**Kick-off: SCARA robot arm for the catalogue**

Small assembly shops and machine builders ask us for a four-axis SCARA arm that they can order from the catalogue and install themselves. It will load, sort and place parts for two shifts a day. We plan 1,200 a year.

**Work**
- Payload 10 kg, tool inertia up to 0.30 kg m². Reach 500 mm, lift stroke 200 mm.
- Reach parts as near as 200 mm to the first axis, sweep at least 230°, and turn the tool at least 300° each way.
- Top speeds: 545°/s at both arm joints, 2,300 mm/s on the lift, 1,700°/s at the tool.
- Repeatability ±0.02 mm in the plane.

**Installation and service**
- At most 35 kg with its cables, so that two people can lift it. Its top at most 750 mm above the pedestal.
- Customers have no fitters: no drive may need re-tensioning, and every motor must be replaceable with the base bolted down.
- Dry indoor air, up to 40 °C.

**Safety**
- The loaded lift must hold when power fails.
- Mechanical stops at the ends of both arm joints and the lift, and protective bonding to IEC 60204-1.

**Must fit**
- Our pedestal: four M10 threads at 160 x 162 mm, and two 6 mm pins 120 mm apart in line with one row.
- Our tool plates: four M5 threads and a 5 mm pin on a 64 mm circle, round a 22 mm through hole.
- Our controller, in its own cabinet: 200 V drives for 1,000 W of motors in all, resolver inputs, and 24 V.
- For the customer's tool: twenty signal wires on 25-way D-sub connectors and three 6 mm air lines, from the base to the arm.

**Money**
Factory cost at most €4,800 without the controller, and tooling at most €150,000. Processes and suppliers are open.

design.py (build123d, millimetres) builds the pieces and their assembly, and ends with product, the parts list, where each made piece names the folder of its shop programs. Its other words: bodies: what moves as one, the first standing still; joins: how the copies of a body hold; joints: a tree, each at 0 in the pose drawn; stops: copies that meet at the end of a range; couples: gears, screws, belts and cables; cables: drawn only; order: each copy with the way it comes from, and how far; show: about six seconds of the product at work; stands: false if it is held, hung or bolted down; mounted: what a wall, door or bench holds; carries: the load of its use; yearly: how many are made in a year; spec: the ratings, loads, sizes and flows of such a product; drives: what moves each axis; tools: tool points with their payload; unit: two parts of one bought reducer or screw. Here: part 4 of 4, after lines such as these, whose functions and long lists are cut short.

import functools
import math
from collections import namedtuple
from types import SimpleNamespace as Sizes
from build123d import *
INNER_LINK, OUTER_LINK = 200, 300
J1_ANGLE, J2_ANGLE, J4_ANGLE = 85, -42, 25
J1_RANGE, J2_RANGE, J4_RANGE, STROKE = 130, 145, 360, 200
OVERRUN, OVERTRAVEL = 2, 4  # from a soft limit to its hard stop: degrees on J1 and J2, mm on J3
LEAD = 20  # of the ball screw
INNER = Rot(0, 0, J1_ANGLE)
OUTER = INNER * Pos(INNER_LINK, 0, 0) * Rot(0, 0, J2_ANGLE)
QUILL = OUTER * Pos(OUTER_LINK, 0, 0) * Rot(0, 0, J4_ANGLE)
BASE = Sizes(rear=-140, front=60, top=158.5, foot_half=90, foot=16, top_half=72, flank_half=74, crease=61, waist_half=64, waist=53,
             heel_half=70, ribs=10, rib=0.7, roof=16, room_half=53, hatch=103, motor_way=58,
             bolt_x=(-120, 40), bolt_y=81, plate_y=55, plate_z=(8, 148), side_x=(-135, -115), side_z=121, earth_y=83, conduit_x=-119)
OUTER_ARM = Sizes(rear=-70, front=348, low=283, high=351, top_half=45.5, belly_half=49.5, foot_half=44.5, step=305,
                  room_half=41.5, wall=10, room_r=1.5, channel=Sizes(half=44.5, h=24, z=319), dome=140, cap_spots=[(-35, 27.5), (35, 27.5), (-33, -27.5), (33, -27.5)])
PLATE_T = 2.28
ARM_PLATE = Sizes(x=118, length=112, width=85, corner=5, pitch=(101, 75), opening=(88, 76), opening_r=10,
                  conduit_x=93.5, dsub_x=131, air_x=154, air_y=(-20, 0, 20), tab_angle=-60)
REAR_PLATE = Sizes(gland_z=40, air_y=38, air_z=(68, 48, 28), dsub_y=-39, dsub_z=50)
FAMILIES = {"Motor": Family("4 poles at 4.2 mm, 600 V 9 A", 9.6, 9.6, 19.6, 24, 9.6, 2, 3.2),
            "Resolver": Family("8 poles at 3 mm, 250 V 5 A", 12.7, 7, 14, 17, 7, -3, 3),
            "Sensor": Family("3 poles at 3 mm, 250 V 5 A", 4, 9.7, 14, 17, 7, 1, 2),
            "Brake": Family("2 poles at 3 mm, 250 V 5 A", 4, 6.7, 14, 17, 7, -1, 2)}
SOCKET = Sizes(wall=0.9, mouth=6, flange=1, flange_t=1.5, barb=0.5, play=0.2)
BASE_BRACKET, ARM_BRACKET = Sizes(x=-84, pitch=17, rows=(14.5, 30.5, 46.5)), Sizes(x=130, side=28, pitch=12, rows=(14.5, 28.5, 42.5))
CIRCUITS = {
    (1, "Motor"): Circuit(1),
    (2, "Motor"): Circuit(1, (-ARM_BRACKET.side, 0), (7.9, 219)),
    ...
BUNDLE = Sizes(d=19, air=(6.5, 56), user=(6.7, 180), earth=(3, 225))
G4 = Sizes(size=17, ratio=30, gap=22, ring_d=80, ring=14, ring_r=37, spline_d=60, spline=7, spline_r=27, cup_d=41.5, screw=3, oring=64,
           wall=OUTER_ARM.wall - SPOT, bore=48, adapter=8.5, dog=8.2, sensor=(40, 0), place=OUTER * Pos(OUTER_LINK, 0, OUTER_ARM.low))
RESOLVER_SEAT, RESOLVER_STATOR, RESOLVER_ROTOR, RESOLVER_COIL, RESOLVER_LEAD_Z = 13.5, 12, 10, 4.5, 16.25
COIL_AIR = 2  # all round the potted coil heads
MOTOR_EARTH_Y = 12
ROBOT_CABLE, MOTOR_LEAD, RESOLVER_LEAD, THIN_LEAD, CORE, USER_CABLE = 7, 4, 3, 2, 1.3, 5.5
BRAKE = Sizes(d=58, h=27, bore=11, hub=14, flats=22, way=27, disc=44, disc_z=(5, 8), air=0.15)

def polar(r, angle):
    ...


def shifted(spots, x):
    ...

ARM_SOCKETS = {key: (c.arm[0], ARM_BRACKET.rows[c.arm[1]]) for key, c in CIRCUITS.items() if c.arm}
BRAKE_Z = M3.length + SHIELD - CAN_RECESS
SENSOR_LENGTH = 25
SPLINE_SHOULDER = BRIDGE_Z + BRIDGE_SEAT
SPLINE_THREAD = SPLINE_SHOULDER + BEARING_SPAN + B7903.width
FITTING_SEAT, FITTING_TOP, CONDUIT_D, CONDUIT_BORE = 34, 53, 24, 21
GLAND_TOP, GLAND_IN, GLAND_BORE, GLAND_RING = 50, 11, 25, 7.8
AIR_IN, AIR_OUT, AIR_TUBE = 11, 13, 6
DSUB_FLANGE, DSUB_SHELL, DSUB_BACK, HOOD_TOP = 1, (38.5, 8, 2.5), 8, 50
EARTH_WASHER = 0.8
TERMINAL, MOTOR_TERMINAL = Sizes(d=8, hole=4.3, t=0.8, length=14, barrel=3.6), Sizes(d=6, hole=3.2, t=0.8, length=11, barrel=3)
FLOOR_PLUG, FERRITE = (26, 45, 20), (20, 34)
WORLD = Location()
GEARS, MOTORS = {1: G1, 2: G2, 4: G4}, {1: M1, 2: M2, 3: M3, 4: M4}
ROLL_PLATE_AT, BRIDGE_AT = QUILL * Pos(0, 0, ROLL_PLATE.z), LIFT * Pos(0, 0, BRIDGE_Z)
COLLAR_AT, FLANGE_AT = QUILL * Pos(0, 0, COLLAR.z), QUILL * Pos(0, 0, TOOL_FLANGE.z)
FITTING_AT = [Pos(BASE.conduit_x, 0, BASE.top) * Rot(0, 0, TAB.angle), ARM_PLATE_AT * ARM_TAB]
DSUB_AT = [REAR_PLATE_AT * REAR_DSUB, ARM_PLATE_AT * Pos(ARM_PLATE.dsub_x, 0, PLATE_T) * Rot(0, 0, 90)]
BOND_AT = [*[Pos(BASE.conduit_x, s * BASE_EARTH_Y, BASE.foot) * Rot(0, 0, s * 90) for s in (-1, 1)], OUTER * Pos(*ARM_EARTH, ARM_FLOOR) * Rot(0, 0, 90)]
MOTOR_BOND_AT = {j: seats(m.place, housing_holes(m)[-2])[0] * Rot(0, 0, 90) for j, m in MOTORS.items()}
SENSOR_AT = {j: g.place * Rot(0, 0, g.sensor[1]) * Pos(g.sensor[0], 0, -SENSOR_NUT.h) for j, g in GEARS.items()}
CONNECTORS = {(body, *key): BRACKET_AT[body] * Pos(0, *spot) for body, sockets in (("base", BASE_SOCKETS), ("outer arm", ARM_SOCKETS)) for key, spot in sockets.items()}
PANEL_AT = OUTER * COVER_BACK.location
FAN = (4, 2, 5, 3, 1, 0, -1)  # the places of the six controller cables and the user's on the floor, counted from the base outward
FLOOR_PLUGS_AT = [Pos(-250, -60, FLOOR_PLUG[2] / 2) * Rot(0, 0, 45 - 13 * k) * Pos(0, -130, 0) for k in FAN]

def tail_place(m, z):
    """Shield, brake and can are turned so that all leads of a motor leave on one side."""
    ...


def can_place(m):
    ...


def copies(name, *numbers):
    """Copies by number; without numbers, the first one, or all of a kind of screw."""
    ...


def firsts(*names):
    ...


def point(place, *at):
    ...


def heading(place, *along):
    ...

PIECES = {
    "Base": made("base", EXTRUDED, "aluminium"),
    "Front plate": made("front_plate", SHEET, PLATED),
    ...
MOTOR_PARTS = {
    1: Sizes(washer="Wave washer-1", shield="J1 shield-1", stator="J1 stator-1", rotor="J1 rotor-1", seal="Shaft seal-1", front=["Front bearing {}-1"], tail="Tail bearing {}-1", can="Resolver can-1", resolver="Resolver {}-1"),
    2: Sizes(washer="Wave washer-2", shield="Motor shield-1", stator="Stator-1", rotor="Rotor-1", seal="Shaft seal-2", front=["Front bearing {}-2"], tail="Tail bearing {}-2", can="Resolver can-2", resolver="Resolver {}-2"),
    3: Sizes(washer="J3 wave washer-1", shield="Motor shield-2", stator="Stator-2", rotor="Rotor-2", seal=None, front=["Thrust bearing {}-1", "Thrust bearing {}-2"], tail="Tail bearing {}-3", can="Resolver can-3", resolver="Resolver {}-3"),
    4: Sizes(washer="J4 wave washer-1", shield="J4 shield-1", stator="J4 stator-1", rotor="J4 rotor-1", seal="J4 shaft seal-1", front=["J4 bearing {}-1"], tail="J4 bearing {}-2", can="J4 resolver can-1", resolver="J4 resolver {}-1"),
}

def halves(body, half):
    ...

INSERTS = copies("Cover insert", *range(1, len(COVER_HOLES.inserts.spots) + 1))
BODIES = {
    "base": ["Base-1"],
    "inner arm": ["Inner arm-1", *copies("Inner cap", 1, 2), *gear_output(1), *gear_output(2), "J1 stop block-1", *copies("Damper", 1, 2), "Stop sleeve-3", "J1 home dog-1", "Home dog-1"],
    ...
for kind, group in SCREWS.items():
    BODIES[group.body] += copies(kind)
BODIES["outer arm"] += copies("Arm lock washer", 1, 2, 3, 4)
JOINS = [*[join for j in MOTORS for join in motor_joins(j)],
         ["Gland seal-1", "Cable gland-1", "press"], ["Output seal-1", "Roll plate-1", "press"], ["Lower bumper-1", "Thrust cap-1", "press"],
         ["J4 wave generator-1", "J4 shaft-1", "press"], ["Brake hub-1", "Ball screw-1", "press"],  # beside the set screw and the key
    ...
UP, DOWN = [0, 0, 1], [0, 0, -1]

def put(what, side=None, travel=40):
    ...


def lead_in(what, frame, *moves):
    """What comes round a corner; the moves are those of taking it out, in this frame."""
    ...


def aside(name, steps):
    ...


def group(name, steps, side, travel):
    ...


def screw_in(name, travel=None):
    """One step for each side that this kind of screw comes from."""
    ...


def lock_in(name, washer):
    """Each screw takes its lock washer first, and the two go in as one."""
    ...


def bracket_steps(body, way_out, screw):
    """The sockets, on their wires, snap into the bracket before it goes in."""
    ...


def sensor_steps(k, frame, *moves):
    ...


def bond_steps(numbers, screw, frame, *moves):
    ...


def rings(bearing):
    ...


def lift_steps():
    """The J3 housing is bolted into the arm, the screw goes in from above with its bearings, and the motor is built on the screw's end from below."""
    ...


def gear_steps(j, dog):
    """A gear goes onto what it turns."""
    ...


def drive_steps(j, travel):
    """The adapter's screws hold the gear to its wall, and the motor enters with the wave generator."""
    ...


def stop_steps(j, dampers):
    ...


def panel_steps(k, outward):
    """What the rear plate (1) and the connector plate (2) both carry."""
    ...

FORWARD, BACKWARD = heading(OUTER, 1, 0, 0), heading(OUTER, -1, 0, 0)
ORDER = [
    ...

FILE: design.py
    *group("outer arm", [
        put("Outer arm-1"), put(copies("Cover post", 1, 2, 3, 4), UP), *screw_in("Post screw"),
        *sensor_steps(2, OUTER, (0, 0, 15), (-120, 0, 0)), *sensor_steps(3, OUTER, (0, 0, 15), (20, 0, 0)), *stop_steps(2, (3, 4)),
        *group("roll gear", [put("Roll plate-1"), put("Output seal-1", UP), *gear_steps(4, "Home dog-2")], DOWN, 40), *drive_steps(4, 100),
        *lift_steps(),
        put(firsts("Spline shaft", "Spline nut"), DOWN, 420), *screw_in("Spline nut screw"),
        put("Bridge-1", UP, 80), *screw_in("Ball nut screw"),
        put(rings("Bridge bearing {}-1"), UP, 70), put("Inner spacer-1", UP, 60), put("Outer spacer-1", UP, 60), put(rings("Bridge bearing {}-2"), UP),
        put("Bridge retainer-1", UP), *screw_in("Retainer screw"), put("Locknut spacer-1", UP), put("Spline locknut-1", UP),
        put("Upper bumper-1", DOWN, 90), put("Stop collar-1", DOWN, 80), *screw_in("Collar screw"), put("Tool flange-1", DOWN, 70), *screw_in("Flange set screw"), *screw_in("Flange screw"),
        *bond_steps((3,), "Arm bonding screw", OUTER, (0, 0, 2), (10, 0, 0), (0, 0, 70)),
        put("Motor cup-1", DOWN, 80), *screw_in("Cup screw")], UP, 40),
    # The J2 leads are laid forward with their plugs on, before the bracket closes the way.
    *drive_steps(2, 100), *bracket_steps("outer arm", UP, "Arm bracket screw"),
    put(firsts("Conduit fitting", "Harness grip"), UP), put("Conduit tab-1", UP, 60), *screw_in("Base tab screw"),
    lead_in(halves("outer arm", "plug"), OUTER, (10.5, 0, 0), (0, 0, 70)),
    *group("connector plate", [put("Connector plate-1"), put(["Conduit fitting-2", "Harness grip-2"], UP), put("Conduit locknut-1", DOWN), put("Conduit tab-2", UP, 60), *screw_in("Arm tab screw"),
                               put("Tab nut-1", DOWN), *panel_steps(2, UP)], UP, 40),
    *lock_in("Connector plate screw", "Arm lock washer"),
    # The controller cables pass the rear plate's gland first; they are plugged in from behind, and the plate slides up along them.
    aside("rear plate", [put("Rear plate-1"), put("Cable gland-1", [-1, 0, 0]), put("Gland locknut-1", [1, 0, 0]), *panel_steps(1, [-1, 0, 0])]),
    put(halves("base", "plug"), [-1, 0, 0], 70), put("@rear plate", [-1, 0, 0]), *lock_in("Rear plate screw", "Rear lock washer"),
    put("Gland seal-1", [-1, 0, 0]), put(copies("Air plug", 1, 2, 3), [-1, 0, 0]),
    put("Earth washer-1", [-1, 0, 0]), *screw_in("Earth screw"), put("Front plate-1", [1, 0, 0]), *lock_in("Front plate screw", "Front lock washer"),
    put("Inner cap-1", heading(INNER, 1, 0, 0), 15), put("Inner cap-2", heading(INNER, -1, 0, 0), 15), *screw_in("Inner cap screw"),
    put("Outer cap-1", FORWARD), put("Outer cap-2", BACKWARD), *screw_in("Outer cap screw"), put("Elbow cap-1", UP), *screw_in("Elbow cap screw"),
    *group("tall cover", [put("Tall cover-1"), put(INSERTS, heading(PANEL_AT), 10), put("Cover panel-1", heading(PANEL_AT), 10), *screw_in("Panel screw")], UP, 320),
    *screw_in("Cover screw", 12), put("User plug-1", [-1, 0, 0]), put("User plug-2", UP),
    put(copies("Ferrite", 1, 2), UP), put(copies("Controller plug", *range(1, len(FAN) + 1)), UP),
]

# ---------------------------------------------------------------- cables
# The controller (single-phase 200 V, 1,700 VA) stands in a cabinet of its own, with the mains breaker, the drives and their overload trips,
# the fused 24 V supply, the resolver converters with their battery, and the stop circuit.
# Rails and loads. Every circuit runs from its controller cable through its own pair of connectors in the base, and for J2 to J4 through its own line
# in the conduit and its own pair in the arm (CIRCUITS); there is no splice, and no two circuits share a connector.
#   200 V, three phases and earth from each servo drive: J1 2.8 A (8.4 A peak); J2, J3 and J4 2.1 A (6.4 A peak). Cable 1: J1 and J2; cable 2: J3 and J4.
#   7 V, 10 kHz, 50 mA to each resolver, with sine and cosine back to its converter, and a screen. Cables 3 to 6: J1 to J4.
#   24 V, 10 mA to each home sensor, and its output back to the origin input. Cables 3, 4 and 6: J1, J2 and J4.
#   24 V, 0.3 A from the brake output, in cable 5. Without power the brake is shut.
#   Earth: each motor's earth core ends on a screw in its bare housing, and so bonds its adapter and circular spline. The quill touches earth only through balls and rollers, and still needs a lead of its own. A ninth core of cable 1, of 1.5 mm2, ends on a stud in the base,
#     and a line from a second stud there on the outer arm's. The screw outside on the foot takes the installation's earth. The inner arm holds no wire.
#   The controller's two-channel stop button brakes all axes at peak torque (stop category 1). Then, or at once if the mains fail, the contactors drop
#     the drives and the brake output, and put braking resistors across the motors. The soft limits allow for the braking distance; the dampers are for jogging.
# Cores are fine-stranded with thin ETFE, and lie unsheathed in the conduit: a motor's line is four of 0.5 mm2 (1.3 across), a resolver's three screened pairs
# of 0.08 mm2 (0.6), a sensor's or the brake's three or two of 0.14 mm2 (0.9), the earth line 1.5 mm2 (2.0). With the user's 20 wires of 0.2 mm2 (1.0) from socket
# to socket and three air tubes from fitting to fitting they fill 48% of the conduit's bore. A controller cable holds eight or nine such cores.
BEND = 3.1  # least radius, in diameters
CHANNEL = OUTER_ARM.room_half - 1  # beside the bracket and the J3 and J4 motors
ARCH = [("base", (BASE.conduit_x, 0, BASE.top + FITTING_SEAT), (0, 0, 1)), ("base", (BASE.conduit_x, 0, BASE.top + FITTING_TOP), (0, 0, 1)),
        ("base", (-121, 2, 236), (-0.09, 0.15, 0.98)), ("inner arm", (-98, -9, 574), (0.38, 0.66, 0.65)), ("outer arm", (88, 271, 497), (0.08, 0.03, -1)),
        *[("outer arm", point(FITTING_AT[1], 0, 0, z), (0, 0, -1)) for z in (FITTING_TOP, FITTING_SEAT)]]
BUNDLE_TWIST, ACROSS_ARCH = (-48, 20, 85), (*polar(1, 142), 0)


def run(body, frame, d, *corners):
    """A stretch of cable on one body, with its corners rounded."""
    corners = [Vector(point(frame, *c)) for c in corners]
    ways = [(b - a).normalized() for a, b in zip(corners, corners[1:])]
    marks = [(corners[0], ways[0])]
    for corner, before, after in zip(corners[1:], ways, ways[1:]):
        back = BEND * d * math.tan(math.radians(before.get_angle(after)) / 2)
        marks += [(corner - before * back, before), (corner + after * back, after)]
    marks.append((corners[-1], ways[-1]))
    return [[body, [round(v, 2) for v in at], [round(v, 3) for v in along]] for k, (at, along) in enumerate(marks) if not k or (at - marks[k - 1][0]).length > 1.5]


def seen_from(body, place, *at):
    """A point of a place, in the frame of the base or of the outer arm."""
    return point(place if body == "base" else OUTER.inverse() * place, *at)


def into(key, half, x):
    """The last straight of a line: from this x to the back of its socket or plug."""
    f = FAMILIES[key[2]]
    end = seen_from(key[0], CONNECTORS[key], SOCKET.mouth + (f.plug - f.depth if half == "plug" else -f.socket), 0, 0)
    return (x, *end[1:]), end


def cable(d, finish, *stretches):
    return {"d": d, "finish": finish, "through": [mark for stretch in stretches for mark in stretch]}


def base_lead(d, finish, *corners):
    return cable(d, finish, run("base", WORLD, d, *corners))


def arm_lead(d, finish, *corners):
    return cable(d, finish, run("outer arm", OUTER, d, *corners))


def in_conduit(d, finish, spot, in_base, drops, in_arm):
    """A line from the base to the outer arm; spot is its place in the bundle at the arm, and drops are the heights at which it leaves the bundle."""
    r, angle = spot
    (bx, by), (ax, ay) = shifted([polar(r, 90 - angle)], BASE.conduit_x)[0], shifted([polar(r, angle)], ARM_PLATE.conduit_x)[0]
    arch = [[body, point(Plane(at, x_dir=Vector(along).cross(Vector(ACROSS_ARCH)).cross(Vector(along)), z_dir=along).location, *polar(r, twist - angle), 0), list(along)]
            for twist, (body, at, along) in zip(BUNDLE_TWIST, ARCH[2:])]
    return cable(d, finish, run("base", WORLD, d, *in_base, (bx, by, drops[0]), (bx, by, BASE.top + FITTING_TOP)), arch,
                 run("outer arm", OUTER, d, (ax, ay, OUTER_ARM.high + PLATE_T + FITTING_TOP), (ax, ay, drops[1]), *in_arm))


POWER, SIGNAL, EARTH = "#26262a rubber", "#8b8d90 rubber", "#7fae2e plastic"
COLOUR = {"Motor": POWER, "Resolver": SIGNAL, "Sensor": SIGNAL, "Brake": POWER}
RISE = {"Motor": -55.5, "Resolver": -50, "Sensor": -45.5, "Brake": -45.5}  # where a row's lines rise ahead of the base's bracket
# Each line's heights: where it turns toward the bundle in the base, where it joins it, and where it leaves it in the arm.
LEVELS = {(2, "Motor"): (88, 90, 308), (3, "Motor"): (88, 82, 321), (4, "Motor"): (84, 70, 332), (2, "Resolver"): (92, 92, 308), (3, "Resolver"): (100, 110, 321),
          (4, "Resolver"): (90, 78, 332), (2, "Sensor"): (110, 110, 309), (3, "Brake"): (106, 126, 309), (4, "Sensor"): (106, 98, 307.5)}


def harness_line(j, family):
    """From a circuit's socket in the base to its socket in the arm."""
    (turn_z, *drops), (corner, end) = LEVELS[j, family], into(("base", j, family), "socket", RISE[family])
    return in_conduit(FAMILIES[family].line, COLOUR[family], CIRCUITS[j, family].bundle, [end, corner, (*corner[:2], turn_z)], drops,
                      into(("outer arm", j, family), "socket", 103 if family == "Motor" else 109))


def lead_start(j, family):
    m, body = MOTORS[j], "base" if j == 1 else "outer arm"
    place, at = {"Motor": (m.place, (*polar(m.stator / 2 - 1.5 - COIL_AIR, m.lead), m.lead_z)), "Resolver": (can_place(m), (m.can.bore / 2 - 3.5, 0, RESOLVER_LEAD_Z)),
                 "Sensor": (SENSOR_AT.get(j), (0, 0, SENSOR_LENGTH)), "Brake": (tail_place(m, BRAKE_Z), (*polar(BRAKE.d / 2, -15), 0.6 * BRAKE.h))}[family]
    return seen_from(body, place, *at)


def lead(j, family, first, *corners, last):
    """A motor's, resolver's, sensor's or brake's own lead. It leaves along x (a sensor's along z) as far as first, and turns toward its connector at x = last."""
    d, (x, y, z) = {"Motor": MOTOR_LEAD, "Resolver": RESOLVER_LEAD}.get(family, THIN_LEAD), lead_start(j, family)
    way = [(x, y, z), (x, y, first) if family == "Sensor" else (first, y, z), *corners]
    if j == 1:
        return base_lead(d, COLOUR[family], *way, *into(("base", j, family), "socket", last))
    return arm_lead(d, COLOUR[family], *way, *into(("outer arm", j, family), "plug", last))


def motor_earth(j):
    """The earth core parts from the lead at its bush, and loops to its terminal."""
    out, t = EARTH_WASHER + MOTOR_TERMINAL.barrel / 2, MOTOR_TERMINAL.length
    return cable(CORE, EARTH, run("base" if j == 1 else "outer arm", MOTOR_BOND_AT[j], CORE, (1.5, MOTOR_EARTH_Y, 0), (1.5, MOTOR_EARTH_Y, 4.1), (t + 5, MOTOR_EARTH_Y, 4.1), (t + 5, 0, out), (t, 0, out)))


GLAND_ANGLES = (60, 120, 0, 300, 240, 180)  # of the six controller cables


def in_gland(n, depth=GLAND_IN):
    y, z = polar(GLAND_RING, GLAND_ANGLES[n - 1])
    return BASE.rear - PLATE_T + depth, y, REAR_PLATE.gland_z + z


def on_floor(n, finish, *marks):
    """A cable that runs on to its plug on the floor."""
    plug = FLOOR_PLUGS_AT[n - 1]
    marks = [*marks, *[(point(plug, 0, out, 0), heading(plug, 0, -1, 0)) for out in (FERRITE[1] + 8, 0)]]
    return cable(ROBOT_CABLE, finish, [["base", [round(v, 2) for v in at], along] for at, along in marks])


def controller_cable(n):
    """Its sheath ends inside the gland."""
    k = FAN[n - 1]
    return on_floor(n, "#a09a86 rubber", *[(in_gland(n, depth), [-1, 0, 0]) for depth in (GLAND_IN, -GLAND_TOP)], ((-228 - 7.5 * k, -50, 0.7 * in_gland(n)[2] - 5), [0.2 - 0.06 * k, -0.93, -0.3]))


def tail(j, family):
    """A circuit's cores, from the end of the sheath to their plug."""
    (x, y, z), side = in_gland(CIRCUITS[j, family].cable), 1.7
    y, z = (y + (side if j % 2 else -side), z) if family == "Motor" else (y, z + (side if family == "Resolver" else -side))
    return base_lead(FAMILIES[family].line, COLOUR[family], (x, y, z), (x + 8, y, z), *into(("base", j, family), "plug", BASE_BRACKET.x - 23))


def at_stud(k, out):
    """From out before an earth terminal's barrel, into it."""
    return [seen_from("base" if k < 2 else "outer arm", BOND_AT[k], TERMINAL.length + u, 0, EARTH_WASHER + TERMINAL.barrel / 2) for u in (out, 0)]


def supply_earth():
    """Cable 1's earth core, as thick as the earth line; it arches over the other cores to its stud."""
    (x, y, z), bend_x, high = in_gland(1), -124.5, 64
    return base_lead(THIN_LEAD, EARTH, (x, y, z + 2.4), (bend_x, y, z + 2.4), (bend_x, 8, high), (bend_x, 28, high), *at_stud(1, 8))


def air_tube(k):
    """From its fitting in the rear plate; the lower a tube starts, the further forward it rises."""
    x, y, z = -111 + 8 * k, REAR_PLATE.air_y, REAR_PLATE.air_z[k]
    return [(REAR_INSIDE + 2, y, z), (x, y, z), *([(x, y, 84)] if k else [])]


REAR_INSIDE = BASE.rear - PLATE_T
CABLES = [
    cable(CONDUIT_D, "black plastic", [[body, list(at), list(along)] for body, at, along in ARCH]),
    *[controller_cable(n) for n in range(1, len(GLAND_ANGLES) + 1)], *[tail(*key) for key in CIRCUITS],
    on_floor(len(FAN), "#3a3a3c rubber", (point(DSUB_AT[0], 0, 0, HOOD_TOP - 6), [-1, 0, 0]), (point(DSUB_AT[0], 0, 0, HOOD_TOP), [-1, 0, 0]), ((-218, -68, 42), [0, -0.9, -0.45])),
    # through the conduit: the nine circuits of the outer arm, its earth, the user's wires and three air tubes
    *[harness_line(*key) for key in ARM_SOCKETS],
    in_conduit(THIN_LEAD, EARTH, BUNDLE.earth, [*at_stud(0, 9)[::-1], (BASE.conduit_x, -29, 62)], (76, 302), at_stud(2, 7)),
    in_conduit(USER_CABLE, SIGNAL, BUNDLE.user, [(x, REAR_PLATE.dsub_y, REAR_PLATE.dsub_z) for x in (REAR_INSIDE + DSUB_BACK, -114)], (130, 317),
               [(ARM_PLATE.dsub_x + 2, 7, z) for z in (317, OUTER_ARM.high + PLATE_T - DSUB_BACK)]),
    *[in_conduit(AIR_TUBE, colour, (BUNDLE.air[0], BUNDLE.air[1] * (k - 1)), air_tube(k), (130, 323.5), [(ARM_PLATE.air_x, ARM_PLATE.air_y[k], z) for z in (323.5, OUTER_ARM.high)])
      for k, colour in enumerate(("black plastic", "red plastic", "blue plastic"))],
    # earth: from cable 1 to the base, and from each motor's lead to its housing
    supply_earth(),
    *[motor_earth(j) for j in MOTORS],
    # J1: motor, resolver, home sensor
    lead(1, "Motor", -58, (-53, 25.5, 100), last=-53), lead(1, "Resolver", -34, last=-50), lead(1, "Sensor", 128, (46, 48, 120), (-46, 48, 120), (-46, 44, 40), last=-46),
    # J2: motor, resolver, home sensor
    lead(2, "Motor", 48, (68, -CHANNEL, 329), (159, -CHANNEL, 329), last=159),
    lead(2, "Resolver", 36.5, (36.5, 0, 328), (68, CHANNEL, 326), (153, CHANNEL, 326), last=153),
    lead(2, "Sensor", 314, (68, CHANNEL, 314), (162, CHANNEL, 314), last=162),
    # J3: motor, brake, resolver
    lead(3, "Motor", 169.5, last=158.5), lead(3, "Brake", 178.5, (178.5, -7.5, 307.5), last=160), lead(3, "Resolver", 178.5, (178.5, -3.5, 316), last=160),
    # J4: motor, resolver, home sensor
    lead(4, "Motor", 251, (251, -CHANNEL, 327), (185, -CHANNEL, 327), last=168),
    lead(4, "Resolver", 256, (256, 0, 328), (256, CHANNEL, 328), (185, CHANNEL, 328), last=168),
    lead(4, "Sensor", 314, (OUTER_LINK + G4.sensor[0], CHANNEL, 314), (172, CHANNEL, 310), (172, 0, 303), last=158),
]


def hinge(name, on, moves, place, z, travel=None, now=0):
    return {"name": name, "type": "hinge", "on": on, "moves": moves, "at": point(place, 0, 0, z), "axis": UP, **({"range": [-travel - now, travel - now]} if travel else {})}


def gear_couple(j, drive, sign):
    return {"follows": f"J{j} rotor", "drive": drive, "ratio": sign * GEARS[j].ratio, "between": [f"J{j} wave generator-1", f"J{j} flexspline-1"], "unit": True}


def drive(j, rated, peak, speed):
    return {"joint": f"J{j}", "by": [MOTOR_PARTS[j].stator, MOTOR_PARTS[j].rotor], "rated": rated, "peak": peak, "speed": speed, "brake": j == 3}


# Rated: 1.27 N m (400 W) or 0.64 N m (200 W) through the gear at 75%, or the screw at 90%; J4 is held to its gear's rating.
# Peak: J3 has the motor's threefold torque; the others are limited to what their gears bear at each start and stop.
# At full speed the motors run at 4,540 rpm (J1, J2), 6,900 rpm (J3) and 7,300 rpm (J4, the most that its gear allows), with 124, 82, 125 and 132 V of back EMF on the 200 V rail.
DRIVES = [drive(1, 48, 98, 545), drive(2, 24, 56, 545), drive(3, 180, 540, 2300), drive(4, 8.8, 16, 1460)]
J4_COLLISION = 30  # N m, which the roll gear bears for a moment

product = {
    "name": "SCARA robot, 500 mm reach ()",
    "yearly": 1200,
    "pieces": PIECES,
    "bodies": BODIES,
    "joins": JOINS,
    # The ranges of J1 and J2 are the controller's; their dampers meet the stop bolts 2 degrees further on.
    # J3 works from 0 to -200, and meets its bumpers 4 further on; it homes against the upper one, and takes its zero from the resolver's next null.
    "joints": [
        hinge("J1", "base", "inner arm", WORLD, BASE.top + 19, J1_RANGE, J1_ANGLE),
        hinge("J2", "inner arm", "outer arm", OUTER, OUTER_ARM.low - 15, J2_RANGE, J2_ANGLE),
        {"name": "J3", "type": "slide", "on": "outer arm", "moves": "bridge", "at": point(BRIDGE_AT), "axis": UP, "range": [-STROKE - OVERTRAVEL, OVERTRAVEL]},
        hinge("J4", "bridge", "quill", QUILL, (SPLINE_SHOULDER + SPLINE_THREAD) / 2, J4_RANGE, J4_ANGLE),
        hinge("J4 output", "outer arm", "roll output", QUILL, OUTER_ARM.low - 14),
        *[hinge(f"J{j} rotor", "base" if j == 1 else "outer arm", f"J{j} rotor", m.place, m.stack_low) for j, m in MOTORS.items()],
    ],
    "stops": [{"joint": "J3", "at": -STROKE - OVERTRAVEL, "between": ["Ball nut-1", "Lower bumper-1"]}, {"joint": "J3", "at": OVERTRAVEL, "between": ["Upper bumper-1", "Spline nut-1"]}],
    # Each rotor is listed as following the joint that it drives
    "couples": [
        gear_couple(1, "J1", -1), gear_couple(2, "J2", 1), gear_couple(4, "J4 output", -1),
        # The ball spline is no reducer: its nut turns the shaft and lets it slide, and the bridge only lifts it
        {"follows": "J4 output", "drive": "J4", "ratio": 1, "between": ["Spline nut-1", "Spline shaft-1"], "unit": True},
        {"follows": "J3 rotor", "drive": "J3", "ratio": -360 / LEAD, "between": ["Ball screw-1", "Ball nut-1"], "unit": True},
    ],
    "drives": DRIVES,
    "tools": [{"on": "Tool flange-1", "at": point(FLANGE_AT), "payload_kg": 10}],
    "cables": CABLES,
    "order": ORDER,
    "show": [{"move": {"J1": -40, "J2": 5}, "seconds": 0.8}, {"move": {"J3": -115}, "seconds": 0.5}, {"move": {"J3": 0}, "seconds": 0.5},
             {"move": {"J1": -150, "J2": 115, "J4": 180}, "seconds": 1.4}, {"move": {"J3": -115}, "seconds": 0.5}, {"move": {"J4": -180}, "seconds": 0.7},
             {"move": {"J3": 0}, "seconds": 0.5}, {"move": {"J1": 0, "J2": 0, "J4": 0}, "seconds": 1.3}],
    "stands": False,
    "mounted": ["Base-1"],
    "carries": [{"on": ["Tool flange-1"], "newtons": 98}],
    "spec": {"grams": 30000, "volts": 200, "watts": 1000,
             "loads": [{"on": "Tool flange-1", "newtons": DRIVES[2]["peak"], "way": UP}, *[{"joint": d["joint"], "newton_metres": d["peak"]} for d in DRIVES[:2]],
                       {"joint": "J4", "newton_metres": J4_COLLISION}]},
}
